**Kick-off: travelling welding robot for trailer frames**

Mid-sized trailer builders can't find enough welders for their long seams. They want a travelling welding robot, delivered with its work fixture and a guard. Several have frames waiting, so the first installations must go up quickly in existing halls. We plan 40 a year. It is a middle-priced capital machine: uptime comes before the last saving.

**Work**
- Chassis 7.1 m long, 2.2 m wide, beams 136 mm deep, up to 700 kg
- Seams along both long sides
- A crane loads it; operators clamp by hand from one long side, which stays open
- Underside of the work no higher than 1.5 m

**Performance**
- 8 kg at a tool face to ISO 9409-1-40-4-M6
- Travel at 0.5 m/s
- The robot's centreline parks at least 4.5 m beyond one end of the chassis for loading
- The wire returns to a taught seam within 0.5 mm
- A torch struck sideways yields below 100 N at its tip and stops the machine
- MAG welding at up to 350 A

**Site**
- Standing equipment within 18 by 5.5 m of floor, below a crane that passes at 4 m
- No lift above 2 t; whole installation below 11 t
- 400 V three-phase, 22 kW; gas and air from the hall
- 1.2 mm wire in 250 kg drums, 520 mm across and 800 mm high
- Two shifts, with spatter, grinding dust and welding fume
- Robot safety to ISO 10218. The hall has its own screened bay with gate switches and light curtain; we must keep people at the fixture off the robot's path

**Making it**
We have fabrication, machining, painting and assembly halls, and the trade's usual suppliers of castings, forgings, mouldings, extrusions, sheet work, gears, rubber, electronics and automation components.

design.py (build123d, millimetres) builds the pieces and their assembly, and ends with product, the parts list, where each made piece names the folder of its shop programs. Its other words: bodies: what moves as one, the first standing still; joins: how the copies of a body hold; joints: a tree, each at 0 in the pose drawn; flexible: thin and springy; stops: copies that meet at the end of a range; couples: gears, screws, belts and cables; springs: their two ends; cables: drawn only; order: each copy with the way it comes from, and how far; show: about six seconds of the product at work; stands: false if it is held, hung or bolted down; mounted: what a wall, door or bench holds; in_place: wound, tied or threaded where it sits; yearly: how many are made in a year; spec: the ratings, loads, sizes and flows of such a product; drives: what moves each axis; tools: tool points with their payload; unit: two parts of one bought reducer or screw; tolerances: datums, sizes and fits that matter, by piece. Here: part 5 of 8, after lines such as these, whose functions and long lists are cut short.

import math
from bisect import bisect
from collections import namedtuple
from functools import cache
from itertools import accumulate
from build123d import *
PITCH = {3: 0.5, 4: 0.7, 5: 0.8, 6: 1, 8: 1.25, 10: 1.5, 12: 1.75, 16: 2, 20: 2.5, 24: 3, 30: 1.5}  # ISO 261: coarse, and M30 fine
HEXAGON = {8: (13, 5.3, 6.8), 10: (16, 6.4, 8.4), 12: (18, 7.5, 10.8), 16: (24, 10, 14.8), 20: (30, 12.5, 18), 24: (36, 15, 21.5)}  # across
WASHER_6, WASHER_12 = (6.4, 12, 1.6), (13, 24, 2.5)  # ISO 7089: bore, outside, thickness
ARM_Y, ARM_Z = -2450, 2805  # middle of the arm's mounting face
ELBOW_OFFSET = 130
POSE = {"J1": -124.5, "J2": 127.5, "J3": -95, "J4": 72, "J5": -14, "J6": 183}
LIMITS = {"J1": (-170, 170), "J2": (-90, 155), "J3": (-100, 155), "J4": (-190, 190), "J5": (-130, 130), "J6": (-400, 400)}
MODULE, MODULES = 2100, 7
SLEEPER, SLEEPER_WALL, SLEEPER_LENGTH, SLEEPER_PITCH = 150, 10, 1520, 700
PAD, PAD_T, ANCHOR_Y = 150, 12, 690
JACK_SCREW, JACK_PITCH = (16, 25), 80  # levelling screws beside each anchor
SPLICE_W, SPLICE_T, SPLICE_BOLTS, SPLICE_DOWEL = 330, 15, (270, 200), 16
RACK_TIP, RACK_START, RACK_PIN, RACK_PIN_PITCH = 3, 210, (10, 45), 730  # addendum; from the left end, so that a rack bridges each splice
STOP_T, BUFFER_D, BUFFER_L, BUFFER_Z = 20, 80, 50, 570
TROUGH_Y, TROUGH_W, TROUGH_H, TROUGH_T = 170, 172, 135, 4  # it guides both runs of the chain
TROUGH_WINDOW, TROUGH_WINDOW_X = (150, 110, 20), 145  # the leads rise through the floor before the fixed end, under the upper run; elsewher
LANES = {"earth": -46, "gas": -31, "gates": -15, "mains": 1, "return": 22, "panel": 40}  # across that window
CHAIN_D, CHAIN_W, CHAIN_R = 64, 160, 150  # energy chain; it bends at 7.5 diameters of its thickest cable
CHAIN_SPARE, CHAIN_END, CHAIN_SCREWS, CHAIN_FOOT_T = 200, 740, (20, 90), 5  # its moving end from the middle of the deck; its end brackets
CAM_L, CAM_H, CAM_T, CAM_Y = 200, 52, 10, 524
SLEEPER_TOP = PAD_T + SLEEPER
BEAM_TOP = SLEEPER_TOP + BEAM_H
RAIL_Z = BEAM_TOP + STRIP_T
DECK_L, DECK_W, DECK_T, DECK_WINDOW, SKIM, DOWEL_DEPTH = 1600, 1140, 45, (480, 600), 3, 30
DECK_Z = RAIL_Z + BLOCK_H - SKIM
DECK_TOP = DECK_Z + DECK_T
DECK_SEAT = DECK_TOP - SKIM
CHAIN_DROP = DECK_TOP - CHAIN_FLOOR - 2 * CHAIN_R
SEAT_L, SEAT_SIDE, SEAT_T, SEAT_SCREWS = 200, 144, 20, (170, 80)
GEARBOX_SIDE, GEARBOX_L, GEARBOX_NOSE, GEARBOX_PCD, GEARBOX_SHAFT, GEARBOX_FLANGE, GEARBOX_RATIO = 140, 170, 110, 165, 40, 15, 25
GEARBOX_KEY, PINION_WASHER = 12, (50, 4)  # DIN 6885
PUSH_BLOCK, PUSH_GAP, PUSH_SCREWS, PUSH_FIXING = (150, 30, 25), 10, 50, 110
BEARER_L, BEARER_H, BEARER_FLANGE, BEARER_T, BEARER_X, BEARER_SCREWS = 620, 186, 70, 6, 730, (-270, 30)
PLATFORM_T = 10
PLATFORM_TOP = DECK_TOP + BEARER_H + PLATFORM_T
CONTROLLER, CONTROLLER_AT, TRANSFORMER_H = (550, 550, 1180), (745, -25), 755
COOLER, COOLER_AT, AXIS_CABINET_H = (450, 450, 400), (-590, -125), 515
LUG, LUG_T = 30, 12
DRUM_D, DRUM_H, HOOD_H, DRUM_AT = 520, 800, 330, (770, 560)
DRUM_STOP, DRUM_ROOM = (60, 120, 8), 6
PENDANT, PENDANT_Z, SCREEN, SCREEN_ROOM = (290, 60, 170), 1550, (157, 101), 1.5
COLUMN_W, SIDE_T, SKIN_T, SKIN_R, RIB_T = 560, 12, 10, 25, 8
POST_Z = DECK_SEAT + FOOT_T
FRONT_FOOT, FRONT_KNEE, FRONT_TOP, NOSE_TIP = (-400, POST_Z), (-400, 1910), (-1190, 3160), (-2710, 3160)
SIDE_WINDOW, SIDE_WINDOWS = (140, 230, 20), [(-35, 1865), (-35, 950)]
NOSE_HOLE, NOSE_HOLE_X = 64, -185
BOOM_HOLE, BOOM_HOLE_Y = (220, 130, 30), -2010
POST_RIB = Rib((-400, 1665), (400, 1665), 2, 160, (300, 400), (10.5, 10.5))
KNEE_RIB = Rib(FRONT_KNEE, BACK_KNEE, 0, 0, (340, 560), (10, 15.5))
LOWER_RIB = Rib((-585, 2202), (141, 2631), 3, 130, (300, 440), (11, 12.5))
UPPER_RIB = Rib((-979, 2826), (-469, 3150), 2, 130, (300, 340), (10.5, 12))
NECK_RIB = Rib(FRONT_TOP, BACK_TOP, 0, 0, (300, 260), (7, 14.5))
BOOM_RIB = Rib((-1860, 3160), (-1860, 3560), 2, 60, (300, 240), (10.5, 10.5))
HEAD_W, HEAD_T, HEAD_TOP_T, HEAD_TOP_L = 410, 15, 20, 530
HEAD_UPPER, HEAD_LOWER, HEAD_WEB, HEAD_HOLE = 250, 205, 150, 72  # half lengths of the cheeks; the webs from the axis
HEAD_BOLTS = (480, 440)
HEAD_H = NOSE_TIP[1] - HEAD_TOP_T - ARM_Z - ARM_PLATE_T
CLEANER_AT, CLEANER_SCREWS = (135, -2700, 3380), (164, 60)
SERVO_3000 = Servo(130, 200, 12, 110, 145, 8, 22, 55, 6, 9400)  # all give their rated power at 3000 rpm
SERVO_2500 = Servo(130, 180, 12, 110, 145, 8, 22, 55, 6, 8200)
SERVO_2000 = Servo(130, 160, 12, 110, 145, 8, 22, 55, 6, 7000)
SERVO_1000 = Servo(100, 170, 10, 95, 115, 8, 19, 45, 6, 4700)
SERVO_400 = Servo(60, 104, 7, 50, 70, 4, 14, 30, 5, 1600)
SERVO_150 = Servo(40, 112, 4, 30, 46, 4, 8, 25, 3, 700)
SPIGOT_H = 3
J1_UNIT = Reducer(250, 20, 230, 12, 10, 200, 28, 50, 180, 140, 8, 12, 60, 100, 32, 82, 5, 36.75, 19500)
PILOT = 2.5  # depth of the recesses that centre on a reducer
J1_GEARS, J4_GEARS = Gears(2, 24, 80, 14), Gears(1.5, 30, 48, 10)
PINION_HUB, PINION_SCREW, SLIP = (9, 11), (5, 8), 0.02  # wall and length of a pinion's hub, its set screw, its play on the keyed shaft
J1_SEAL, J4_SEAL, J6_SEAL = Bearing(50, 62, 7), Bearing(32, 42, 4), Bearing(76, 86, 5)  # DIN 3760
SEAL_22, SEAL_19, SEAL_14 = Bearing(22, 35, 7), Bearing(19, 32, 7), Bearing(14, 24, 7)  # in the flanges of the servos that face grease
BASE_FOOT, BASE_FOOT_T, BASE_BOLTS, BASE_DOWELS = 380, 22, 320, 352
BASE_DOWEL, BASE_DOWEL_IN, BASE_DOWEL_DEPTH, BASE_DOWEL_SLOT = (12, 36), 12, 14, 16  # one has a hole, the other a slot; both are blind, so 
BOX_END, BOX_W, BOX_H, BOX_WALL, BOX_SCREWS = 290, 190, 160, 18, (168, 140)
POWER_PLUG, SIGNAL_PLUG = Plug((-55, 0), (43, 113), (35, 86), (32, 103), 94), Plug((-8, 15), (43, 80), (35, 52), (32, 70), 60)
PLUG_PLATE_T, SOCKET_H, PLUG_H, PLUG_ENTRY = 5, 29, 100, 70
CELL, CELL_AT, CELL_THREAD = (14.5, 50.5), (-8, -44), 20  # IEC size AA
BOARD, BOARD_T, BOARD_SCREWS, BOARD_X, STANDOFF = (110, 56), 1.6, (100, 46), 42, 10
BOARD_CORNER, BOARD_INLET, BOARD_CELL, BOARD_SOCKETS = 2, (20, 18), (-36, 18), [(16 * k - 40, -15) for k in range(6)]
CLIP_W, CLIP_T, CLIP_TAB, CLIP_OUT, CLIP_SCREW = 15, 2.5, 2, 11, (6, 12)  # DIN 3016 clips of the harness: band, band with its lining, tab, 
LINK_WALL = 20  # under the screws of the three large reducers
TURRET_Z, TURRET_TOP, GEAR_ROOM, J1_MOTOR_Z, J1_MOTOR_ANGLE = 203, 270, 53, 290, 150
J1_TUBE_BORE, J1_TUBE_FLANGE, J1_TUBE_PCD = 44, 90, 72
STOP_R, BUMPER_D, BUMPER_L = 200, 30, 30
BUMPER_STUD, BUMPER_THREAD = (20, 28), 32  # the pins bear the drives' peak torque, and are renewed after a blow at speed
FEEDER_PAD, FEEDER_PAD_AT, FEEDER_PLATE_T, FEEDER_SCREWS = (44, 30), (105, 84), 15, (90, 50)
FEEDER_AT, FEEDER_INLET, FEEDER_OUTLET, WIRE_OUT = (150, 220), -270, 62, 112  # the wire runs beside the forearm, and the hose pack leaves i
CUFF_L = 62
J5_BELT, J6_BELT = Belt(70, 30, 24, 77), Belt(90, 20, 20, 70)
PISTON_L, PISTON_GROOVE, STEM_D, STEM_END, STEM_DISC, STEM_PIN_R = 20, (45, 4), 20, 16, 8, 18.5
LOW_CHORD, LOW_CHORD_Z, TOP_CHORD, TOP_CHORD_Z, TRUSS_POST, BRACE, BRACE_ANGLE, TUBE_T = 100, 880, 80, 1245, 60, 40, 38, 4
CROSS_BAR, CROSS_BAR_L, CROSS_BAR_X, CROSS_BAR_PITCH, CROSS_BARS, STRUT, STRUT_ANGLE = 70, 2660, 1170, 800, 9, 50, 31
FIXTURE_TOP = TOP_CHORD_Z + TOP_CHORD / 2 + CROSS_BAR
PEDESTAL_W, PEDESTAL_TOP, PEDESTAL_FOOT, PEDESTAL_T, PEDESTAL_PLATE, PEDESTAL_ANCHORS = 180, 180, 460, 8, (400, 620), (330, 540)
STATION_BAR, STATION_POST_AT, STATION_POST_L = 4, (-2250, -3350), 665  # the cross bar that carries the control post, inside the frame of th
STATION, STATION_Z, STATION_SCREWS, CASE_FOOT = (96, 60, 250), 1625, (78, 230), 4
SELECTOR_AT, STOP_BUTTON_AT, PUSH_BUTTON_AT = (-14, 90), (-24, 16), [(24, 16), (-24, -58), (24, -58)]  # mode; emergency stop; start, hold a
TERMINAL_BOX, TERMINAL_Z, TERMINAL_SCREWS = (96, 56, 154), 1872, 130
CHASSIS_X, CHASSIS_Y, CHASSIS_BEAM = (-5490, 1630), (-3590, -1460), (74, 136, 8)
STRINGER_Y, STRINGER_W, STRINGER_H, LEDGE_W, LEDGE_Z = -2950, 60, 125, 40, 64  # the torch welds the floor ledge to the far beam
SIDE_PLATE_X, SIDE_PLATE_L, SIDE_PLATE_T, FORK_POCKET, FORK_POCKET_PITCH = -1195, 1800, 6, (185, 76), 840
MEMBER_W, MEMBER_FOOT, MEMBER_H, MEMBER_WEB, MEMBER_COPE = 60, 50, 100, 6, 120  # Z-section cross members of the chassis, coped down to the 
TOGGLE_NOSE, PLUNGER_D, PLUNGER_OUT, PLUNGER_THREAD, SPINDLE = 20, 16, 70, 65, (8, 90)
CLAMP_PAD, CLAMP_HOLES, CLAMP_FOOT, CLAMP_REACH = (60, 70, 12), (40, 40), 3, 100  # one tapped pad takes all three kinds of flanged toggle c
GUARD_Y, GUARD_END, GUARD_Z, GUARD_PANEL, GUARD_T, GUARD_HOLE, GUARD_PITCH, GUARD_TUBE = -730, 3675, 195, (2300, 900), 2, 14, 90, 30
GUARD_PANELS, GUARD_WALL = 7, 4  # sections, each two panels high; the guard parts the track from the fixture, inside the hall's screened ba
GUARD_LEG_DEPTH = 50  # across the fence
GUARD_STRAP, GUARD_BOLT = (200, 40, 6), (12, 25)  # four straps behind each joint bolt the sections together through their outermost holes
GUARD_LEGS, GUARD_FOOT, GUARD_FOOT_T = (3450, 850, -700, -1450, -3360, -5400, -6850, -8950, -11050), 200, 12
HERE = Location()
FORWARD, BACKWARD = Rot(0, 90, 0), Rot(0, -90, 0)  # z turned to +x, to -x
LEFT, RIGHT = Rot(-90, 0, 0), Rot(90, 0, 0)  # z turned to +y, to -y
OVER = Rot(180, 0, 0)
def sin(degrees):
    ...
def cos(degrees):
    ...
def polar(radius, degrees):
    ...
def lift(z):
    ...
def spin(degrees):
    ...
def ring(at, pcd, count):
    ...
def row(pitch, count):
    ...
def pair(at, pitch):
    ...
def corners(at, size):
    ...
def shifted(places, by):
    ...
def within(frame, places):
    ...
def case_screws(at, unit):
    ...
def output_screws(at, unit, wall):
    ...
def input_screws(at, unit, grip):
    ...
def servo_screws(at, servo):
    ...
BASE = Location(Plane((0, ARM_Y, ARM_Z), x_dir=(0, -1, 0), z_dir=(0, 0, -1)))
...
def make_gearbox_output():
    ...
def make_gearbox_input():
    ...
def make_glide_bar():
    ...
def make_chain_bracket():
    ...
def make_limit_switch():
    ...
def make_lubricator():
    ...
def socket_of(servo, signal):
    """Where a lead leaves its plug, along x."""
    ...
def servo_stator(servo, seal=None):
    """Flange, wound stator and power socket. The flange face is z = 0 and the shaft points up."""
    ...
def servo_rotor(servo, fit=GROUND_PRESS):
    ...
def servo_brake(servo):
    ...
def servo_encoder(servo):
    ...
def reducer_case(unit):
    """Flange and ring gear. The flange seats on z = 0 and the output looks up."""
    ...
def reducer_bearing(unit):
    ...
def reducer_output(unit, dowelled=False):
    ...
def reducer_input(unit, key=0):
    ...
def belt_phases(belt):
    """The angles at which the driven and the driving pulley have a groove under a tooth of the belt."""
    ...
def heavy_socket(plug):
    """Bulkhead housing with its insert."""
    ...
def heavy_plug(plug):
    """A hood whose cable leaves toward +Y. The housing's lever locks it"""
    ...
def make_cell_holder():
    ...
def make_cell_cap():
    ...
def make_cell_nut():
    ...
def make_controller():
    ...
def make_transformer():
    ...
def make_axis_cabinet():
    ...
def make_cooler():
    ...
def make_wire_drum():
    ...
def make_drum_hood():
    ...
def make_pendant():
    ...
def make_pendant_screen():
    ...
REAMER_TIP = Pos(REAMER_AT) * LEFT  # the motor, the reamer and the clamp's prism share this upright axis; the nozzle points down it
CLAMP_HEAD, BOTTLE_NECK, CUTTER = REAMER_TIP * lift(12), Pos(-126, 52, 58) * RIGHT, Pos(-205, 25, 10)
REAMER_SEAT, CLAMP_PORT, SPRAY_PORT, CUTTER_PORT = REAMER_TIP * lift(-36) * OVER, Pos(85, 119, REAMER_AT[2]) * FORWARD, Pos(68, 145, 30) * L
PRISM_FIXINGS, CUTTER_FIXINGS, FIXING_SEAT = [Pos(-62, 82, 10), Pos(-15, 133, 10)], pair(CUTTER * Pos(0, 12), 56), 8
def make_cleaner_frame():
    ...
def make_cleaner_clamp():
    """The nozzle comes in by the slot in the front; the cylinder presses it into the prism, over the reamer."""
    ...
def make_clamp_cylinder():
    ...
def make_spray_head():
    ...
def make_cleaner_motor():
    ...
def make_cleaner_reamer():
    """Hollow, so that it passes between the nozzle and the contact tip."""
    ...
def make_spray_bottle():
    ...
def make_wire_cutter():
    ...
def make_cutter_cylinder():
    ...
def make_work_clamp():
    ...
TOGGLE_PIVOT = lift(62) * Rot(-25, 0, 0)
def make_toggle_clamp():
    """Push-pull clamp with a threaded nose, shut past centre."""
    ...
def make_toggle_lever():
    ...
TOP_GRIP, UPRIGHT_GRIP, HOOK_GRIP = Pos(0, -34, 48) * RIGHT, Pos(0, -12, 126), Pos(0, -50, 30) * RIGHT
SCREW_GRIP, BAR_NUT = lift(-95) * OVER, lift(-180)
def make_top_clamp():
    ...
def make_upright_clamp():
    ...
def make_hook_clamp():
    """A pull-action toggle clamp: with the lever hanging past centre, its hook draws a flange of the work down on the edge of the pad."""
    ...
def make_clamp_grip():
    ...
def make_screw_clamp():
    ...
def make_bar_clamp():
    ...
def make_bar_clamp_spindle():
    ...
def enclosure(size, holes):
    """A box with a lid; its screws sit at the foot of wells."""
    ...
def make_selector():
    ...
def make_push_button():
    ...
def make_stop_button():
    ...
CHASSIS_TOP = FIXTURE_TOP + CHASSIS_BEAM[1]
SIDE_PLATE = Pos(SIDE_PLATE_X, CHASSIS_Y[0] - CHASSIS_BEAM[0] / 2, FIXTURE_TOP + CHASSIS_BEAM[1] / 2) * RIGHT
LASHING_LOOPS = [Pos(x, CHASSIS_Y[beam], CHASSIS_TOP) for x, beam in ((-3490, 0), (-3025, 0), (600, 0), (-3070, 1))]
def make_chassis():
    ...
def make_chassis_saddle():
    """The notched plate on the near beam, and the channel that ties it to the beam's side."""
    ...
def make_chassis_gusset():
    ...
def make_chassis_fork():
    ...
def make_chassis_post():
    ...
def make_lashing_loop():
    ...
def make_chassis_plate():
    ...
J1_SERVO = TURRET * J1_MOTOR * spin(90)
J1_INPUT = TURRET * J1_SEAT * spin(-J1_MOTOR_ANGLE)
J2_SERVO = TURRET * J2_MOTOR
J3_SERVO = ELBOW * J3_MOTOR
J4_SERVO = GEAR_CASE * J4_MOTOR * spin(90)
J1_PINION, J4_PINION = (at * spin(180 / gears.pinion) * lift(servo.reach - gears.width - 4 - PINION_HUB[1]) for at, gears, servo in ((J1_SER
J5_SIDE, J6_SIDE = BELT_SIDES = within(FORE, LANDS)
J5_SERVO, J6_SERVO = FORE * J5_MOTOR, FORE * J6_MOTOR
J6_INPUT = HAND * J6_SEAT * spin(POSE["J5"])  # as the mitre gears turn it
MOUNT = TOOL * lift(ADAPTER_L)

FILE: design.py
FEED_UNIT = ELBOW * FEEDER * lift(FEEDER_PLATE_T)
OUTLET = FEED_UNIT * WIRE * lift(FEEDER_OUTLET)
PLATE_FIXINGS = corners(ELBOW * FEEDER_SEAT * lift(FEEDER_PLATE_T), FEEDER_PAD)
FEEDER_FIXINGS = corners(ELBOW * FEEDER * OVER, FEEDER_SCREWS)
BOX = BASE * PLUG_PLATE
DECK = lift(DECK_Z)

CHAIN_HEAD = Pos(CHAIN_END, TROUGH_Y, DECK_TOP - CHAIN_DROP + CHAIN_D / 2)
PINION = GEARBOX * spin(270)
GUARD = Pos(GUARD_END - GUARD_L / 2, GUARD_Y - GUARD_TUBE / 2, GUARD_Z + GUARD_PANEL[1] / 2) * RIGHT
PANELS = [GUARD * Pos(-x, z) for x in row(GUARD_PANEL[0], GUARD_PANELS) for z in (0, GUARD_PANEL[1])]  # lower and upper panel of each section
PANEL_RAILS = [panel * Pos(0, GUARD_PANEL[1] / 2 + z, GUARD_T + GUARD_TUBE / 2) for panel in PANELS[::2] for z in row(GUARD_PANEL[1] - GUARD_TUBE / 2, 3)]  # the middle one joins both panels
GUARD_FEET = [Pos(x, GUARD_Y + (GUARD_LEG_DEPTH - GUARD_TUBE) / 2) for x in GUARD_LEGS]
GUARD_STUDS = [foot * at for foot in GUARD_FEET for at in GUARD_ANCHORS]
GUARD_STRAPS = [panel * Pos(GUARD_PANEL[0] / 2, z) * OVER for panel in PANELS[2:] for z in (GUARD_ROWS[0], GUARD_ROWS[-1])]
GUARD_JOINTS = [strap * at for strap in GUARD_STRAPS for at in STRAP_HOLES]
CRADLE = Pos(0, FRONT_FOOT[0], PENDANT_Z - CRADLE_FOLD.t)
TEACH = Pos(0, FRONT_FOOT[0] - CRADLE_FOLD.t - 2, PENDANT_Z + PENDANT[2] / 2) * RIGHT
DRUM = Pos(*DRUM_AT, PLATFORM_TOP)
PISTONS = [MOUNT * lift(-PLUG_SINK), MOUNT * lift(MOUNT_SEAT - STEM_DISC) * OVER]
J6_PULLEY = J6_SIDE * lift(J6_PULLEY_Z) * spin(belt_phases(J6_BELT)[0])
CROSS_MITRE, J6_MITRE = J6_PULLEY * lift(-J6_PULLEY_Z), J6_INPUT * lift(-J6_SEAT.position.X)
WINDOWS = [side * Pos(*at, z) * turn for side, z, turn in zip(COLUMN_SIDES, (0, SIDE_T), (OVER, HERE)) for at in SIDE_WINDOWS]
DRUM_STOPS = [DRUM * spin(a) * Pos(DRUM_D / 2 + DRUM_ROOM, DRUM_STOP[2] / 2) * RIGHT for a in range(45, 360, 90)]
CRADLE_CHEEKS = [CRADLE * Pos(x - CRADLE_FOLD.t / 2, 0) * Plane.YZ.location for x in row(CRADLE_FOLD.width + CRADLE_FOLD.t, 2)]
WORK_CLAMP = Pos(CHASSIS_X[0], CHASSIS_Y[0], FIXTURE_TOP + CHASSIS_BEAM[1] / 2)
WORK_FACES = [CHASSIS_BEAM[0] / 2 + SIDE_PLATE_T if abs(at.position.X - SIDE_PLATE_X) < SIDE_PLATE_L / 2 else CHASSIS_BEAM[2] / 2 for at in TOGGLES]  # the side plate or the web
SPINDLES = [at * OVER * lift(CHASSIS_Y[0] - at.position.Y - face - HEXAGON[SPINDLE[0]][1]) for at, face in zip(TOGGLES, WORK_FACES)]


def copies(piece, places):
    return [at * piece for at in places]


# ================================================================ words of the parts list, the order of assembly and the cables
S235, S355, A356, ALUMINIUM, GEAR_STEEL = "mild steel S235", "structural steel S355", "aluminium A356", "aluminium 6061-T6", "case-hardening steel 16MnCr5"  # the A356 links are heat-treated to T6 before they are machined; their threads and seats would also hold as cast
GREY, DARK, RED, MAGENTA, BLUE, BEIGE, SCALE = "#8b8a89 paint", "#2f3134 paint", "#c0241f paint", "#9c1f45 paint", "#17457e paint", "#b5ab8c paint", "#5a5d5f paint"
GUIDEWAY = "profile rail and roller carriage 45, long flanged, with scrapers"
RACK_SET = "ground rack and pinion set, pitch 10, 25 teeth"
TRACK_GEARBOX = "planetary gearbox 140, 25 to 1, low backlash"
TOGGLE = "push-pull toggle clamp, 50 stroke, 4 kN, M20 nose"
TOP_CLAMP = "hold-down toggle clamp with level handle and flanged foot, M8 spindle, 2.5 kN"
UPRIGHT_CLAMP = "hold-down toggle clamp with upright handle and flanged foot, M8 spindle, 2.5 kN"
HOOK_CLAMP = "pull-action toggle clamp with hook and flanged foot, 3 kN"
SCREW_CLAMP = "all-steel screw clamp, 40 throat"
WORK = "trailer chassis, the workpiece"
POWER_CONNECTOR = "keyed heavy-duty connector size 16B with locking lever, modules with 9 poles of 40 A and 24 of 16 A, socket and plug"
SIGNAL_CONNECTOR = "keyed heavy-duty connector size 6B with locking lever, 24 poles of 10 A, socket and plug"
PUSH_BUTTONS = "push-button station 24 V with selector, three buttons and two-channel emergency stop"
TEACH_PENDANT = "teach pendant 24 V with enabling switch and emergency stop"
DEEP_CLAMP = "deep-throat all-steel screw clamp with tommy bar, 265 throat"
TORCH_CLEANER = "torch cleaning unit 24 V with air motor, reamer, sprayer and wire cutter"
WIRE_FEEDER = "four-roll wire feed unit with gear motor 42 V 100 W"
TORCH_NECK = "water-cooled robot torch neck, 400 A, 45 degrees, insulated, with union nut"
REDUCERS = {"J1": "hollow cycloidal reducer 100C, 36.75 to 1, 980 N m, with angular contact bearings and lip seal",
            "J2": "cycloidal reducer 100N, 131 to 1, 1000 N m, with angular contact bearings and lip seal",
            "J3": "cycloidal reducer 42N, 126 to 1, 412 N m, with angular contact bearings and lip seal",
            "J4": "strain wave reducer, hollow unit 32, 50 to 1, 76 N m, with crossed roller bearing",
            "J5": "strain wave reducer, hollow unit 20, 80 to 1, 34 N m, with crossed roller bearing",
            "J6": "strain wave reducer, hollow unit 17, 50 to 1, 16 N m, with crossed roller bearing"}
COUNT = {"Levelling plate": len(PADS), "Track anchor": len(PADS), "Track anchor nut": len(PADS), "Sleeper": len(SLEEPERS), "Track beam": len(BEAMS), "Joint flange": len(SPLICES),
         "Rail strip": MODULES, "Rack strip": MODULES, "Limit cam": 2, "Joint bolt": len(SPLICE_JOINTS), "Joint nut": len(SPLICE_JOINTS), "Guide rail": len(RAILS),
         "Rail screw": len(RAIL_SCREWS), "Rack": len(RACKS), "Rack screw": len(RACK_SCREWS), "End stop": len(END_STOPS), "End buffer": len(END_STOPS),
         "End stop bolt": len(STOP_JOINTS), "End stop nut": len(STOP_JOINTS), "Chain trough": len(TROUGHS), "Trough screw": 2 * MODULES, "Tread plate": len(TREADS),
         "Tread screw": 4 * MODULES, "Pedestal plate": len(PEDESTALS), "Pedestal hood": 4, "Pedestal side": 4, "Pedestal anchor": len(PEDESTAL_HOLES),
         "Pedestal nut": len(PEDESTAL_HOLES), "Lower chord": len(CHORDS), "Top chord": len(CHORDS), "Truss tie": len(TIES), "Truss post": len(TRUSS_POSTS),
         "Truss brace": len(BRACES), "Cross bar": len(BARS), "Strut": len(STRUTS), "Guard foot": len(GUARD_FEET), "Guard leg": len(GUARD_FEET), "Guard panel": len(PANELS),
         "Guard rail": len(PANEL_RAILS), "Guard anchor": len(GUARD_STUDS), "Guard nut": len(GUARD_STUDS), "Guide block": len(BLOCKS), "Block screw": 16, "Seat screw": 4,
         "Push block screw": 2, "Mesh screw": 2, "Gearbox screw": 4, "Track motor screw": 4, "Limit switch screw": 2, "Lubricator screw": 2, "Chain arm screw": 2,
         "Column bolt": len(FOOT_HOLES), "Column dowel": len(FOOT_DOWELS), "Post side": len(COLUMN_SIDES), "Slope side": len(COLUMN_SIDES), "Boom side": len(COLUMN_SIDES),
         "Window edging": len(WINDOWS), "Head cheek": 2, "Head web": 2, "Cradle cheek": len(CRADLE_CHEEKS), "Cleaner screw": 4, "Bearer": len(BEARERS), "Bearer bolt": 8,
         "Drum stop": len(DRUM_STOPS), "Cabinet screw": 8, "Stack screw": 8, "Base bolt": 4, "Base dowel": 2, "Connector plate screw": 4, "Connector screw": len(PLUG_SCREWS),
         "Standoff": 4, "Board screw": 4, "Cable tube screw": 4, "J1 case screw": 12, "J1 output screw": 8, "J1 wheel screw": 6, "J1 motor screw": 4, "Hose arm screw": 2,
         "Conduit screw": 2, "J2 case screw": 16, "J2 output screw": 10, "J2 motor screw": 4, "Grease nipple": 2, "Hub cover screw": 12, "Holder screw with thread lock": 2, "Arm bumper": 2, "J3 case screw": 16,
         "J3 output screw": 8, "J3 motor screw": 4, "Gear case screw": 5, "J4 case screw": 12, "J4 output screw": 12, "J4 wheel screw": 6, "J4 motor screw": 4, "Feeder washer": 8,
         "Feeder plate screw": len(PLATE_FIXINGS), "Feeder screw": len(FEEDER_FIXINGS), "Tube screw": 8, "J5 case screw": 12, "J5 output screw": 8, "Motor plate": 2,
         "Motor plate screw": 8, "J5 motor screw": 4, "J6 motor screw": 4, "J5 pulley screw": 6, "J6 case screw": 12, "J6 output screw": 8, "J6 shaft screw": 6, "Adapter screw": 4,
         "Mount screw": 4, "Sensor cover screw": 2, "Air fitting": 2, "Levelling screw": len(JACKS), "Joint dowel": len(SPLICE_DOWELS), "End rail": len(END_RAILS),
         "Rack pin": len(RACK_PINS), "Glide bar": len(GLIDES), "Glide screw": len(GLIDE_SCREWS), "Fixed bracket screw": 4, "Moving bracket screw": 4, "Head bolt": 4,
         "Work stop": len(WORK_STOPS), "Clamp bracket": len(TOGGLES), "Toggle clamp": len(TOGGLES), "Toggle lever": len(TOGGLES), "Clamp spindle": len(TOGGLES),
         "Rear cover screw": 4, "Seat ball": 3, "Insulator screw": 4, "Water seal": 2, "Water nipple": 2, "Cover gasket": 2, "Side cover": 2,
         "Side cover screw": 2 * len(COVER_SCREWS), "Trunnion screw": len(TRUNNION_SCREWS), "Hose loop": len(HOSE_LOOPS), "Truss spine": len(SPINES), "Clamp riser": len(TOP_CLAMPS),
         "Clamp pad": len(CLAMP_PADS), "Top clamp": len(TOP_CLAMPS), "Top clamp grip": len(TOP_CLAMPS), "Upright clamp": len(UPRIGHT_CLAMPS),
         "Upright clamp grip": len(UPRIGHT_CLAMPS), "Hook clamp": len(HOOK_CLAMPS), "Hook clamp grip": len(HOOK_CLAMPS), "Clamp screw": len(CLAMP_SCREWS),
         "Screw clamp": len(SCREW_CLAMPS), "Screw clamp grip": len(SCREW_CLAMPS), "Push button": len(PUSH_BUTTON_AT), "Station screw": 6, "Chassis post": 2,
         "Lashing loop": len(LASHING_LOOPS), "Guard strap": len(GUARD_STRAPS), "Strap bolt": len(GUARD_JOINTS), "Strap nut": len(GUARD_JOINTS), "Cleaner block screw": 4,
         "Roll block screw": 2, "Hub dowel": 4, "Gear case dowel": 2, "Seat washer": 4}


def made(folder, material, finish):
    return {"folder": folder, "material": material, "finish": finish}


def bought(name, material, finish, grams, tapped=()):
    return {"bought": name, "material": material, "finish": finish, "grams": round(grams), **({"threads": tapped} if tapped else {})}


def work(finish, grams):
    return {**bought(WORK, "steel", finish, grams), "prop": True}


def spot(frame, *offset):
    return [round(v, 4) for v in (frame * Pos(*offset)).position]


def way(frame, direction=(0, 0, 1)):
    return [round(v, 8) for v in ((frame * Pos(direction)).position - frame.position).normalized()]


def threads(places, m, depth, male=False):
    return [{"male": male, "d": m, "pitch": PITCH[m], "from": spot(at), "to": spot(at, 0, 0, -depth)} for at in places]


def stud(m, length):
    return threads([HERE], m, length, True)


def anchor(m, length):
    return bought(f"chemical anchor stud M{m}, the part above the floor", "steel", "zinc steel", 0.0062 * m * m * length, threads([lift(length)], m, length, True))


def output_threads(unit):
    return threads(output_screws(HERE, unit, 0), unit.out_screw, unit.out_screw + 8)


def input_threads(unit):
    return threads(input_screws(HERE, unit, 0), unit.in_screw, 2 * unit.in_screw + 2)


def servo_name(axis, watts):
    seal = "oil seal, " if axis in ("J1", "J2", "J3", "J4") else ""
    return f"AC servo motor 200 V {watts} W at 3000 rpm with keyed shaft, {seal}24 V spring brake and absolute encoder ({axis})"


def shaft_seal(size):
    return bought(f"shaft seal {size.bore} x {size.outside} x {size.width} NBR", "rubber NBR", "black rubber", size.outside / 4)


def lined_clip(clip):
    return bought(f"rubber-lined cable clip DIN 3016, {clip.d} x {CLIP_W}", "steel", "zinc steel", 0.7 * clip.d)


NIPPLE = bought("grease nipple DIN 71412 M8", "steel", "zinc steel", 6, stud(8, 8))
RELIEF = bought("grease relief plug M8, opens at 0.3 bar", "steel", "zinc steel", 6, stud(8, 8))


def every(*pieces):
    return [f"{piece}-{k + 1}" for piece in pieces for k in range(COUNT.get(piece, 1))]


def joined(how, piece, *others):
    """Joins every copy of a piece to the copy of each other piece that it belongs to."""
    found = []
    for other in others:
        a, b = every(piece), every(other)
        most = max(len(a), len(b))
        found += [[a[k * len(a) // most], b[k * len(b) // most], how] for k in range(most)]
    return found


def chord(level, at, side):
    return f"{level} chord-{2 * side + 1 + (at.position.X > TRUSS_SIDES[0].position.X)}"


def put(what, frame=HERE, travel=100):
    """A step of the assembly: the pieces, copies or group come in against the frame's z."""
    return {"put": [what] if what[0] == "@" else every(what) if isinstance(what, str) else what, "from": way(frame), "travel": travel}


def each(piece, frames, travel=60):
    return [put([copy], frame, travel) for copy, frame in zip(every(piece), frames)]


def tucked(piece, frames, travel, middle, out):
    """Screws that come in sideways, under something that overhangs their heads."""
    steps = []
    for copy, frame in zip(every(piece), frames):
        axis, away = Vector(way(frame)), frame.position - middle.position
        steps.append({"put": [copy], "path": [list(axis * travel), list((away - axis * away.dot(axis)).normalized() * out)]})
    return steps


def group(name, first, *steps):
    return {"group": name, "steps": [{"put": every(first) if isinstance(first, str) else first}, *steps]}


def motor(axis, *seal):
    return every(*(f"{axis} motor {part}" for part in ("stator", "rotor", "brake", "encoder")), *seal)


def reducer(axis):
    return every(f"{axis} reducer case", f"{axis} output bearing", f"{axis} reducer output", f"{axis} reducer input")


def track_module(k):
    def share(piece):
        return every(piece)[k * COUNT[piece] // MODULES:(k + 1) * COUNT[piece] // MODULES]

    cams = {0: ["Limit cam-2"], MODULES - 1: ["Limit cam-1"]}.get(k, [])
    return [group(f"module {k + 1}", share("Sleeper"), put(share("Track beam")), put(share("Joint flange")[::2], BACKWARD), put(share("Joint flange")[1::2], FORWARD),
                  put(share("Rail strip") + share("Rack strip") + cams)), put(f"@module {k + 1}", HERE, 600)]


def glide_trough(k):
    bars, screws = every("Glide bar")[2 * k:2 * k + 2], every("Glide screw")[8 * k:8 * k + 8]
    return [group(f"trough {k + 1}", [f"Chain trough-{k + 1}"], put(bars), put(screws[:4], RIGHT), put(screws[4:], LEFT)), put(f"@trough {k + 1}", HERE, 400)]


def guard_section(k):
    legs = [n + 1 for n, x in enumerate(GUARD_LEGS) if (GUARD_END - x) // GUARD_PANEL[0] == k]
    return [group(f"guard {k + 1}", [f"Guard foot-{n}" for n in legs], put([f"Guard leg-{n}" for n in legs]), put([f"Guard panel-{2 * k + 1}"], RIGHT), put([f"Guard panel-{2 * k + 2}"], RIGHT), put(every("Guard rail")[3 * k:3 * k + 3], RIGHT)),
            {"put": [f"@guard {k + 1}"], "path": [[0, 0, 60], [0, -250, 0], [GUARD_L, 0, 0]]}]


def hinge(name, on, moves, frame):
    limits = {"range": [end - POSE[name] for end in LIMITS[name]]} if name in LIMITS else {}
    return {"name": name, "type": "hinge", "on": on, "moves": moves, "at": spot(frame), "axis": way(frame), **limits}


TAUGHT = {"welding": POSE.values(), "lifted": (-108, 136, -95, 72, -14, 183), "swung out": (-56, 125, 20, 40, 110, 353), "before the cleaner": (-58.1, 143.5, 43.3, 40, 129.5, 353.9),
          "in the slot": (-63.34, 142.19, 47.86, 33, 126.81, 352.28), "over the reamer": (-64.02, 142.15, 48.71, 33, 126.16, 351.66),
          "on the reamer": (-64.69, 139.85, 52.67, 33, 124.85, 350.38)}  # J1 to J6; in the last the nozzle stands upright on the reamer's axis, 18 deep over it


def go(point, seconds, **others):
    return {"move": {**{axis: round(angle - POSE[axis], 2) for axis, angle in zip(POSE, TAUGHT[point])}, **others}, "seconds": seconds}


def cable(d, finish, *stations):
    """Each station is a body, a frame on it and points in that frame."""
    points = [(body, Vector(spot(frame, *p))) for body, frame, *offsets in stations for p in offsets]
    legs = [(b[1] - a[1]).normalized() for a, b in zip(points, points[1:])]
    return {"d": d, "finish": finish, "through": [[body, list(p), list((a + b).normalized())] for (body, p), a, b in zip(points, legs[:1] + legs, legs + legs[-1:])]}


def gripped(body, frame, place, sense=1):
    """A lead's straight way through a clip, along the frame's z or against it."""
    return body, frame * Pos(place), *((0, 0, sense * z) for z in (-2 * CLIP_W, -CLIP_W / 2, CLIP_W / 2, 2 * CLIP_W))


def harness(axis, signal):
    """The motor and brake lead, or the encoder lead, of one axis of the arm."""
    a, b = polar(7 if signal else 15, 60 * axis + 30 * signal)
    c, e = polar(7, 90 * axis + 180 * signal)
    u, v = among_twelve(axis, signal)
    start = ("carriage", BOX * BOARD_SEAT * Pos(BOARD_SOCKETS[axis - 1]), (0, 0, STANDOFF + 8), (0, 0, 45)) if signal else ("carriage", BOX * PLUGS[0] * Pos(v, u + 15), (0, 0, -24), (5, 7, -58))
    in_base, on_turret, in_arm = (link * clip.at * clip_eye(clip.d) for link, clip in ((BASE, BASE_CLIP), (TURRET, TURRET_CLIP), (UPPER, ARM_CLIP)))
    place = among_eight(axis, signal)
    sweep = [(0, 12, -3 * CLIP_W)] if signal else []
    rise = [start, ("carriage", in_base * Pos(u, v), *sweep, (0, 0, -CLIP_W), (0, 0, CLIP_W)),
            ("carriage", BASE * Pos(a, b), (-45, 0, 55 - a), (0, 0, 110), (0, 0, 190), (0, 0, 280))]
    arm = [gripped("turret", on_turret, place, -1), ("turret", TURRET * Pos(a, b), (22, -22, 490), (75, -2, 528), (160, 2, 546), (245, 0, 505), (315, -15, 385)),
           ("upper arm", UPPER * Pos(a, b), (240, 11, 60), (252, 11, 118), (300, 12, 155)), gripped("upper arm", in_arm, place),
           ("upper arm", UPPER * Pos(a, b), (480, 12, 160), (524, 11, 140), (530, 11, 112), (545, 11, 75))]
    elbow = [("upper arm", UPPER * Pos(a, b), (540, 18, 30), (490, 30, 0), (425, 15, -5), (398, -45, -5), (445, -102, -5), (540, -108, 0)),  # the slack that J3 draws round its motor
             ("elbow", ELBOW * Pos(0, c, ELBOW_OFFSET + e), (-45, 0, 12)), ("elbow", ELBOW * REAR_SEAT * Pos(place), (0, 0, 36), (0, 0, 8), (0, 0, -6))]
    fore = [("elbow", ELBOW * Pos(0, c, ELBOW_OFFSET + e), (160, 0, 0)), ("forearm", FORE * Pos(0, c, e), (290, 0, 0), (420, 0, 0), (600, 0, 0))]
    body, at, servo, route = {1: ("turret", J1_SERVO, SERVO_2500, [("turret", TURRET * Pos(a, b), (5, 10, 330), (30, 100, 345), (20, 190, 375))]),
                              2: ("turret", J2_SERVO, SERVO_3000, [("turret", TURRET * Pos(a, b), (0, 5, 340), (10, 40, 420))]),
                              3: ("elbow", J3_SERVO, SERVO_1000, [*arm, ("elbow", ELBOW * Pos(a, 0), (-90, -55, 110), (-135, 10, 30))]),
                              4: ("elbow", J4_SERVO, SERVO_400, arm + elbow),
                              5: ("forearm", J5_SERVO, SERVO_150, [*arm, *elbow, *fore, ("forearm", FORE * Pos(0, 8 + 22 * signal), (730, -4, 20), (785, 0, 31), (818, 2 * signal, 30), (832 + 3 * signal, 9 * signal, 15))]),
                              6: ("forearm", J6_SERVO, SERVO_150, [*arm, *elbow, *fore, ("forearm", FORE, (700, -4 - 20 * signal, 0), (750, -5 - 33 * signal, 0))])}[axis]
    straight = servo.frame ** 2 / 500
    return cable(lead_d(axis, signal), "black rubber", *rise, *route, (body, at * socket_of(servo, signal), (straight, 0, 0), (0, 0, 0)))


def along_the_trough(y, height, lead):
    """On the sleepers beside the trough, then down and round under it."""
    return (("track", Pos(0, y, SLEEPER_TOP + height), (-5260, 0, 20), (-5130, 0, 2), (-5030, 0, 0), (-4930, 0, 0), (CHAIN_ANCHOR - 160, 0, 0), (CHAIN_ANCHOR - 20, 0, 0)),
            ("track", Pos(CHAIN_ANCHOR, 0), (150, y, 130)), turned_back(y - TROUGH_Y, lead), into_the_chain(lead))


def turned_back(y, lead):
    """Half a circle under the trough, from beside it into the lead's lane."""
    r = (y - LANES[lead]) / 2
    return "track", CHAIN_TAIL * Pos(2 * TROUGH_WINDOW_X, y - r, -85), *((abs(r) * sin(a), r * cos(a), -abs(r) * sin(a) / 3) for a in range(0, 181, 45))


def from_the_hall(x, height, lead):
    """Along the floor and under the rear beam."""
    lane = TROUGH_Y + LANES[lead]
    return ("track", Pos(CHAIN_ANCHOR, 0, height), (x, 900, 0), (x, 800, 0), (x, 450, 0), (x, 300, 0), (x - 40, lane + 35, 15), (2 * TROUGH_WINDOW_X, lane, 65)), into_the_chain(lead)


def into_the_chain(lead):
    """Up through the window in the floor of the trough, into the fixed end of the energy chain."""
    return "track", CHAIN_TAIL * Pos(0, LANES[lead]), (TROUGH_WINDOW_X + 75, 0, -45), (TROUGH_WINDOW_X, 0, 0), (60, 0, CHAIN_D / 2 - 2), (0, 0, CHAIN_D / 2)


def out_of_the_chain(y):
    return "carriage", CHAIN_HEAD, (0, 0, 0), (40, -30, 0), (55, y - 90, 10), (120, y - 110, 60), (220, y - 90, 185)


def up_the_column(x):
    """From the controller through the side window and the diaphragms into the boom."""
    return "carriage", HERE, (470, -35 + x / 3, 1865 + x), (285, -35 + x / 3, 1865 + x), (x + 40, -35, 1990), (x, -40, 2160), (x, -230, 2410), (x, -720, 2980), (x, -1080, 3350), (x, -1760, 3380)


def along_the_hose_pack():
    """The free loop from the feeder's outlet to the side of the torch."""
    return ("elbow", OUTLET, (0, 0, CUFF_L), (0, 0, CUFF_L + 15)), ("elbow", ELBOW, (420, 280, 205), (620, 340, 160), (860, 310, 100)), ("gun", TOOL * PORT, (-35, 0, 210))


def out_of_the_boom(x):
    return "carriage", HERE, (x, -1900, 3340), (x, BOOM_HOLE_Y, 3165)


if __name__ == "__main__":
    assembly = Compound(children=[
        *copies(make_levelling_plate(), PADS),  # Levelling plate
        *copies(pin(20, 60), PADS),  # Track anchor
        *copies(nut(20), shifted(PADS, lift(PAD_T + SLEEPER_WALL))),  # Track anchor nut
        *copies(make_sleeper(), SLEEPERS),  # Sleeper
        *copies(set_screw(*JACK_SCREW), JACKS),  # Levelling screw
        *copies(make_track_beam(), BEAMS),  # Track beam
        *copies(make_joint_flange(), SPLICES),  # Joint flange
        *copies(make_rail_strip(), STRIPS[::2]),  # Rail strip
        *copies(make_rack_strip(), STRIPS[1::2]),  # Rack strip
        *copies(make_limit_cam(), [Pos(x + LIMIT_SWITCH.position.X, CAM_Y + CAM_T / 2, BEAM_TOP) * RIGHT for x in TRAVEL_ENDS]),  # Limit cam
        *copies(hex_bolt(16, 50), shifted(SPLICE_JOINTS, lift(SPLICE_T))),  # Joint bolt
        *copies(nut(16), shifted(SPLICE_JOINTS, OVER * lift(SPLICE_T))),  # Joint nut
        *copies(pin(SPLICE_DOWEL, 2 * SPLICE_T), SPLICE_DOWELS),  # Joint dowel
        *copies(make_guide_rail(), RAILS),  # Guide rail
        *copies(make_guide_rail(MODULE // 2), END_RAILS),  # End rail
        *copies(cap_screw(12, 40), RAIL_SCREWS),  # Rail screw
        *copies(make_rack(), RACKS),  # Rack
        *copies(cap_screw(8, 35), RACK_SCREWS),  # Rack screw
        *copies(pin(*RACK_PIN), RACK_PINS),  # Rack pin
        *copies(make_end_stop(), END_STOPS),  # End stop
        *copies(buffer(BUFFER_D, BUFFER_L, 12, 18), shifted(END_STOPS, BUFFER)),  # End buffer
        *copies(hex_bolt(16, 55), shifted(STOP_JOINTS, lift(STOP_T))),  # End stop bolt
        *copies(nut(16), shifted(STOP_JOINTS, OVER * lift(SPLICE_T))),  # End stop nut
        *copies(make_chain_trough(), TROUGHS),  # Chain trough
        *copies(sunk_screw(5, 12), [trough * at for trough in TROUGHS for at in TROUGH_HOLES]),  # Trough screw
        *copies(make_glide_bar(), GLIDES),  # Glide bar
        *copies(button_screw(6, 20), GLIDE_SCREWS),  # Glide screw
        TROUGHS[MODULES // 2] * CHAIN_INLET * edging(TROUGH_WINDOW, TROUGH_T),  # Trough edging-1
        CHAIN_TAIL * make_chain_bracket(),  # Fixed chain bracket-1
        *copies(cap_screw(5, 10), corners(CHAIN_TAIL * lift(CHAIN_FOOT_T), CHAIN_SCREWS)),  # Fixed bracket screw
        *copies(make_tread_plate(), TREADS),  # Tread plate
        *copies(button_screw(8, 12), [tread * at for tread in TREADS for at in TREAD_HOLES]),  # Tread screw
        *copies(make_pedestal_plate(), PEDESTALS),  # Pedestal plate
        *copies(make_pedestal_hood(), [at * side * lift(PAD_T) for at in PEDESTALS for side in SIDES]),  # Pedestal hood
        *copies(make_pedestal_side(), [at * side * Pos(PEDESTAL_W / 2, 0, PAD_T) * Plane.YZ.location for at in PEDESTALS for side in SIDES]),  # Pedestal side
        *copies(pin(20, 60), PEDESTAL_HOLES),  # Pedestal anchor
        *copies(nut(20), shifted(PEDESTAL_HOLES, lift(PAD_T))),  # Pedestal nut
        *copies(make_lower_chord(), shifted(CHORDS, lift(LOW_CHORD_Z))),  # Lower chord
        *copies(make_top_chord(), shifted(CHORDS, lift(TOP_CHORD_Z))),  # Top chord
        *copies(make_truss_tie(), TIES),  # Truss tie
        *copies(make_truss_spine(), SPINES),  # Truss spine
        *copies(make_truss_post(), TRUSS_POSTS),  # Truss post
        *copies(make_truss_brace(), BRACES),  # Truss brace
        *copies(make_cross_bar(), shifted(BARS, lift(FIXTURE_TOP - CROSS_BAR / 2))),  # Cross bar
        *copies(make_strut(), STRUTS),  # Strut
        *copies(make_work_stop(), WORK_STOPS),  # Work stop
        *copies(make_clamp_bracket(), TOGGLES),  # Clamp bracket
        *copies(make_toggle_clamp(), TOGGLES),  # Toggle clamp
        *copies(make_toggle_lever(), shifted(TOGGLES, TOGGLE_PIVOT)),  # Toggle lever
        *copies(hex_bolt(*SPINDLE), SPINDLES),  # Clamp spindle
        *copies(make_clamp_riser(), shifted(TOP_CLAMPS, lift(CLAMP_RISER_L / 2 - MEMBER_H) * FORWARD)),  # Clamp riser
        *copies(make_clamp_pad(), shifted(CLAMP_PADS, lift(-CLAMP_PAD[2]))),  # Clamp pad
        *copies(make_top_clamp(), TOP_CLAMPS),  # Top clamp
        *copies(make_clamp_grip(), shifted(TOP_CLAMPS, TOP_GRIP)),  # Top clamp grip
        *copies(make_upright_clamp(), UPRIGHT_CLAMPS),  # Upright clamp
        *copies(make_clamp_grip(), shifted(UPRIGHT_CLAMPS, UPRIGHT_GRIP)),  # Upright clamp grip
        *copies(make_hook_clamp(), HOOK_CLAMPS),  # Hook clamp
        *copies(make_clamp_grip(), shifted(HOOK_CLAMPS, HOOK_GRIP)),  # Hook clamp grip
        *copies(cap_screw(6, 12), CLAMP_SCREWS),  # Clamp screw
        *copies(make_screw_clamp(), SCREW_CLAMPS),  # Screw clamp
        *copies(make_clamp_grip(), shifted(SCREW_CLAMPS, SCREW_GRIP)),  # Screw clamp grip

        BAR_CLAMP * make_bar_clamp(),  # Bar clamp-1
        BAR_CLAMP * make_bar_clamp_spindle(),  # Bar clamp spindle-1
        Pos(STATION_SIDE + STATION_ARM_L / 2, STATION_POST_AT[1], FIXTURE_TOP - CROSS_BAR / 2) * make_station_arm(),  # Station arm-1
        STATION_POST * make_station_post(),  # Station post-1
        HOOD * make_station_hood(),  # Station hood-1
        TERMINALS * enclosure(TERMINAL_BOX, TERMINAL_HOLES),  # Terminal box-1
        BUTTONS * enclosure(STATION, STATION_HOLES),  # Button station-1
        BUTTON_FACE * Pos(STOP_BUTTON_AT) * make_stop_button(),  # Stop button-1
        *copies(make_push_button(), [BUTTON_FACE * Pos(at) for at in PUSH_BUTTON_AT]),  # Push button
        BUTTON_FACE * Pos(SELECTOR_AT) * make_selector(),  # Selector-1
        *copies(cap_screw(4, 8), shifted(within(BUTTONS, STATION_HOLES) + within(TERMINALS, TERMINAL_HOLES), lift(CASE_FOOT))),  # Station screw
        lift(FIXTURE_TOP) * make_chassis(),  # Chassis-1
        SIDE_PLATE * make_chassis_plate(),  # Chassis plate-1
        Pos(-2140, CHASSIS_Y[0], CHASSIS_TOP) * make_chassis_saddle(),  # Chassis saddle-1
        Pos(-2185, CHASSIS_Y[1], CHASSIS_TOP) * make_chassis_gusset(),  # Chassis gusset-1
        Pos(-2335, STRINGER_Y + STRINGER_W / 2, FIXTURE_TOP + STRINGER_H) * make_chassis_fork(),  # Chassis fork-1
        *copies(make_chassis_post(), [Pos(x, y, CHASSIS_TOP) for x, y in zip((1505, 1600), CHASSIS_Y)]),  # Chassis post
        *copies(make_lashing_loop(), LASHING_LOOPS),  # Lashing loop
        WORK_CLAMP * make_work_clamp(),  # Work clamp-1
        *copies(make_guard_foot(), GUARD_FEET),  # Guard foot
        *copies(make_guard_leg(), shifted(GUARD_FEET, lift(GUARD_FOOT_T + GUARD_LEG_L / 2) * FORWARD)),  # Guard leg
        *copies(make_guard_panel(), PANELS),  # Guard panel
        *copies(make_guard_rail(), PANEL_RAILS),  # Guard rail
        *copies(make_guard_strap(), GUARD_STRAPS),  # Guard strap
        *copies(hex_bolt(*GUARD_BOLT), shifted(GUARD_JOINTS, OVER * lift(GUARD_T))),  # Strap bolt
        *copies(nut(GUARD_BOLT[0]), shifted(GUARD_JOINTS, lift(GUARD_STRAP[2]))),  # Strap nut
        *copies(pin(12, 28), GUARD_STUDS),  # Guard anchor
        *copies(nut(12), shifted(GUARD_STUDS, lift(GUARD_FOOT_T))),  # Guard nut
        *copies(make_guide_block(), shifted(BLOCKS, lift(RAIL_Z))),  # Guide block
        DECK * make_deck(),  # Deck-1
        *copies(cap_screw(12, 45), within(DECK, BLOCK_SCREWS)),  # Block screw
        DRIVE * lift(DECK_SEAT) * make_drive_seat(),  # Drive seat-1
        *copies(sleeve(*WASHER_12[:2], 0, WASHER_12[2]), corners(GEARBOX, SEAT_SCREWS)),  # Seat washer
        *copies(cap_screw(12, 40), corners(GEARBOX * lift(WASHER_12[2]), SEAT_SCREWS)),  # Seat screw
        PUSHER * lift(DECK_SEAT) * make_push_block(),  # Push block-1
        *copies(cap_screw(12, 45), pair(PUSHER * lift(DECK_SEAT + PUSH_BLOCK[2]), PUSH_FIXING)),  # Push block screw
        *copies(hex_bolt(10, 45), pair(DRIVE * Pos(0, -SEAT_SIDE / 2 - 45, DECK_SEAT + PUSH_BLOCK[2] / 2) * RIGHT, PUSH_SCREWS)),  # Mesh screw
        GEARBOX * make_gearbox_case(),  # Gearbox case-1
        PINION * make_gearbox_output(),  # Gearbox output-1
        GEARBOX * spin(135) * make_gearbox_input(),  # Gearbox input-1
        *copies(cap_screw(10, 30), ring(GEARBOX * lift(GEARBOX_FLANGE), GEARBOX_PCD, 4)),  # Gearbox screw
        PINION * lift(-PINION_DROP) * make_track_pinion(),  # Track pinion-1
        PINION * SHAFT_END * make_pinion_washer(),  # Pinion washer-1
        PINION * SHAFT_END * lift(PINION_WASHER[1]) * cap_screw(12, 25),  # Pinion screw-1
        TRACK_MOTOR * servo_stator(SERVO_2000),  # Track motor stator-1
        TRACK_MOTOR * servo_rotor(SERVO_2000),  # Track motor rotor-1
        TRACK_MOTOR * servo_brake(SERVO_2000),  # Track motor brake-1
        TRACK_MOTOR * servo_encoder(SERVO_2000),  # Track motor encoder-1
        *copies(cap_screw(8, 25), servo_screws(TRACK_MOTOR, SERVO_2000)),  # Track motor screw
        DECK * LIMIT_SWITCH * OVER * make_limit_switch(),  # Limit switch-1
        *copies(cap_screw(5, 35), pair(DECK * LIMIT_SWITCH * OVER * lift(24), 36)),  # Limit switch screw
        DECK * LUBRICATOR * OVER * make_lubricator(),  # Lubricator-1
        *copies(cap_screw(5, 16), pair(DECK * LUBRICATOR * OVER * lift(6), 110)),  # Lubricator screw
        CHAIN_ARM * lift(DECK_TOP) * make_chain_arm(),  # Chain arm-1
        *copies(cap_screw(12, 25), within(CHAIN_ARM * lift(DECK_TOP + CHAIN_ARM_FOLD.t), CHAIN_ARM_HOLES)),  # Chain arm screw
        CHAIN_HEAD * lift(-CHAIN_D / 2) * make_chain_bracket(),  # Moving chain bracket-1
        *copies(cap_screw(5, 10), corners(CHAIN_HEAD * lift(CHAIN_FOOT_T - CHAIN_D / 2), CHAIN_SCREWS)),  # Moving bracket screw
        DECK_EARTH * lift(DECK_TOP) * sleeve(8.4, 16, 0, 1.5),  # Deck earth lug-1
        DECK_EARTH * lift(DECK_TOP + 1.5) * cap_screw(8, 16),  # Deck earth screw-1
        lift(DECK_SEAT) * make_column_foot(),  # Column foot-1
        *copies(hex_bolt(24, 70), shifted(FOOT_HOLES, lift(POST_Z))),  # Column bolt
        *copies(pin(20, 60), shifted(FOOT_DOWELS, lift(DECK_TOP - DOWEL_DEPTH + 1))),  # Column dowel
        *copies(make_post_side(), COLUMN_SIDES),  # Post side
        *copies(make_slope_side(), COLUMN_SIDES),  # Slope side
        *copies(make_boom_side(), COLUMN_SIDES),  # Boom side
        rib_place(POST_RIB) * make_post_diaphragm(),  # Post diaphragm-1
        rib_place(KNEE_RIB) * make_knee_diaphragm(),  # Knee diaphragm-1
        rib_place(LOWER_RIB) * make_lower_diaphragm(),  # Lower diaphragm-1
        rib_place(UPPER_RIB) * make_upper_diaphragm(),  # Upper diaphragm-1
        rib_place(NECK_RIB) * make_neck_diaphragm(),  # Neck diaphragm-1
        rib_place(BOOM_RIB) * make_boom_diaphragm(),  # Boom diaphragm-1
        Location() * make_outer_skin(),  # Outer skin-1
        Location() * make_inner_skin(),  # Inner skin-1
        *copies(edging(SIDE_WINDOW, SIDE_T), WINDOWS),  # Window edging
        Pos(0, BOOM_HOLE_Y, NOSE_TIP[1]) * OVER * edging(BOOM_HOLE, SKIN_T),  # Boom edging-1
        nose_hole() * grommet(NOSE_HOLE, SKIN_T),  # Nose grommet-1
        HEAD * lift(HEAD_H) * make_head_top(),  # Head top-1
        *copies(hex_bolt(12, 30), corners(HEAD * lift(HEAD_H) * OVER, HEAD_BOLTS)),  # Head bolt
        *copies(make_head_cheek(), [HEAD * side * Plane.YZ.offset(HEAD_W / 2 - HEAD_T).location for side in SIDES]),  # Head cheek
        *copies(make_head_web(), [HEAD * side * Pos(0, HEAD_T - HEAD_WEB, HEAD_H / 2) * RIGHT for side in SIDES]),  # Head web
        Pos(0, ARM_Y, ARM_Z) * make_arm_plate(),  # Arm plate-1
        CRADLE * make_pendant_cradle(),  # Pendant cradle-1
        *copies(make_cradle_cheek(), CRADLE_CHEEKS),  # Cradle cheek
        TEACH * make_pendant(),  # Pendant-1
        TEACH * Pos(0, 8, PENDANT[1] - 2) * make_pendant_screen(),  # Pendant screen-1
        Pos(CLEANER_AT[0], 0) * make_cleaner_shelf(),  # Cleaner shelf-1
        CLEANER * make_cleaner_frame(),  # Cleaner frame-1
        CLEANER * make_cleaner_clamp(),  # Cleaner clamp-1
        CLEANER * CLAMP_PORT * make_clamp_cylinder(),  # Clamp cylinder-1
        CLEANER * REAMER_TIP * make_cleaner_motor(),  # Cleaner motor-1
        CLEANER * REAMER_TIP * make_cleaner_reamer(),  # Cleaner reamer-1
        CLEANER * BOTTLE_NECK * make_spray_bottle(),  # Spray bottle-1
        CLEANER * SPRAY_PORT * make_spray_head(),  # Spray head-1
        CLEANER * make_wire_cutter(),  # Wire cutter-1
        CLEANER * CUTTER_PORT * make_cutter_cylinder(),  # Cutter cylinder-1
        *copies(cap_screw(6, 16), within(CLEANER * lift(FIXING_SEAT), PRISM_FIXINGS + CUTTER_FIXINGS)),  # Cleaner block screw
        *copies(cap_screw(8, 20), corners(CLEANER * lift(10), CLEANER_SCREWS)),  # Cleaner screw
        *copies(make_bearer(), shifted(BEARERS, lift(DECK_TOP))),  # Bearer
        *copies(hex_bolt(12, 30), [one * at * lift(DECK_TOP + BEARER_T) for one in BEARERS for at in BEARER_HOLES]),  # Bearer bolt
        lift(PLATFORM_TOP - PLATFORM_T) * make_right_platform(),  # Right platform-1
        lift(PLATFORM_TOP - PLATFORM_T) * make_left_platform(),  # Left platform-1
        *copies(make_drum_stop(), DRUM_STOPS),  # Drum stop
        TRANSFORMER * make_transformer(),  # Transformer-1
        TRANSFORMER * lift(TRANSFORMER_H) * make_controller(),  # Controller-1
        AXIS_CABINET * make_axis_cabinet(),  # Axis cabinet-1
        AXIS_CABINET * lift(AXIS_CABINET_H) * make_cooler(),  # Cooler-1
        *copies(cap_screw(8, 20), lug_holes(TRANSFORMER * lift(LUG_T), CONTROLLER) + lug_holes(AXIS_CABINET * lift(LUG_T), COOLER)),  # Cabinet screw
        *copies(cap_screw(8, 20), lug_holes(TRANSFORMER * lift(TRANSFORMER_H + LUG_T), CONTROLLER) + lug_holes(AXIS_CABINET * lift(AXIS_CABINET_H + LUG_T), COOLER)),  # Stack screw
        DRUM * make_wire_drum(),  # Wire drum-1
        DRUM * lift(DRUM_H) * make_drum_hood(),  # Drum hood-1
        BASE * make_base(),  # Base-1
        *copies(cap_screw(16, 45), within(BASE, BASE_BOLT_SEATS)),  # Base bolt
        *copies(pin(*BASE_DOWEL), pair(BASE * lift(BASE_DOWEL_IN - BASE_DOWEL[1]) * spin(90), BASE_DOWELS)),  # Base dowel
        BOX * make_connector_plate(),  # Connector plate-1
        *copies(cap_screw(5, 16), corners(BOX * lift(PLUG_PLATE_T), BOX_SCREWS)),  # Connector plate screw
        BOX * PLUGS[0] * heavy_socket(POWER_PLUG),  # Base connector-1
        BOX * PLUGS[1] * heavy_socket(SIGNAL_PLUG),  # Signal connector-1
        BOX * PLUGS[0] * heavy_plug(POWER_PLUG),  # Base plug-1
        BOX * PLUGS[1] * heavy_plug(SIGNAL_PLUG),  # Signal plug-1
        *copies(cap_screw(4, 10), shifted(within(BOX, PLUG_SCREWS), lift(5))),  # Connector screw
        BOX * CELL_SEAT * make_cell_holder(),  # Cell holder-1
        BOX * Pos(CELL_AT) * OVER * make_cell_nut(),  # Cell holder nut-1
        BOX * CELL_SEAT * lift(8 - CELL[1]) * pin(*CELL),  # Backup cell-1
        BOX * CELL_SEAT * make_cell_cap(),  # Cell holder cap-1
        BOX * PLATE_EARTH * sleeve(5.3, 13, 0, 1),  # Arm earth lug-1
        BOX * PLATE_EARTH * lift(1) * cap_screw(5, 6),  # Arm earth screw-1
        *copies(make_standoff(), corners(BOX * BOARD_SEAT, BOARD_SCREWS)),  # Standoff
        BOX * BOARD_SEAT * lift(STANDOFF) * make_battery_board(),  # Battery board-1
        *copies(cap_screw(3, 6), corners(BOX * BOARD_SEAT * lift(STANDOFF + BOARD_T), BOARD_SCREWS)),  # Board screw
        BASE * lift(BASE_DECK) * make_j1_cable_tube(),  # J1 cable tube-1
        *copies(cap_screw(5, 16), ring(BASE * lift(BASE_DECK - 6) * OVER, J1_TUBE_PCD, 4)),  # Cable tube screw
        BASE * BASE_CLIP.at * harness_clip(BASE_CLIP.d),  # Base cable clip-1
        BASE * BASE_CLIP.at * lift(CLIP_TAB) * cap_screw(*CLIP_SCREW),  # Base clip screw-1
        BASE * STOP_PAD * buffer(BUMPER_D, BUMPER_L, *BUMPER_STUD),  # J1 stop buffer-1
        TURRET * make_turret(),  # Turret-1
        TURRET * J1_SEAT * reducer_case(J1_UNIT),  # J1 reducer case-1
        TURRET * J1_SEAT * reducer_bearing(J1_UNIT),  # J1 output bearing-1
        BASE * J1_SEAT * reducer_output(J1_UNIT),  # J1 reducer output-1
        J1_INPUT * reducer_input(J1_UNIT),  # J1 reducer input-1
        *copies(cap_screw(10, 40), case_screws(TURRET * J1_SEAT, J1_UNIT)),  # J1 case screw
        *copies(cap_screw(12, 35), output_screws(BASE * J1_SEAT, J1_UNIT, LINK_WALL)),  # J1 output screw
        J1_INPUT * OVER * lift(J1_UNIT.end - PILOT) * make_j1_wheel(),  # J1 wheel-1
        *copies(cap_screw(5, 20), input_screws(J1_INPUT, J1_UNIT, J1_GEARS.width)),  # J1 wheel screw
        J1_SERVO * servo_stator(SERVO_2500, SEAL_22),  # J1 motor stator-1
        J1_SERVO * spin(180 / J1_GEARS.pinion) * servo_rotor(SERVO_2500, -SLIP),  # J1 motor rotor-1
        J1_SERVO * servo_brake(SERVO_2500),  # J1 motor brake-1
        J1_SERVO * servo_encoder(SERVO_2500),  # J1 motor encoder-1
        J1_SERVO * lift(SPIGOT_H - SEAL_22.width) * lip_seal(SEAL_22),  # J1 motor seal-1
        *copies(cap_screw(8, 30), servo_screws(J1_SERVO, SERVO_2500)),  # J1 motor screw
        J1_PINION * make_j1_pinion(),  # J1 pinion-1
        J1_PINION * pinion_screw(SERVO_2500) * set_screw(*PINION_SCREW),  # J1 pinion screw-1
        TURRET * J1_SEAT * lift(-GEAR_ROOM - J1_SEAL.width) * lip_seal(J1_SEAL),  # J1 lip seal-1
        TURRET * TRAY_PAD * make_hose_arm(),  # Hose arm-1
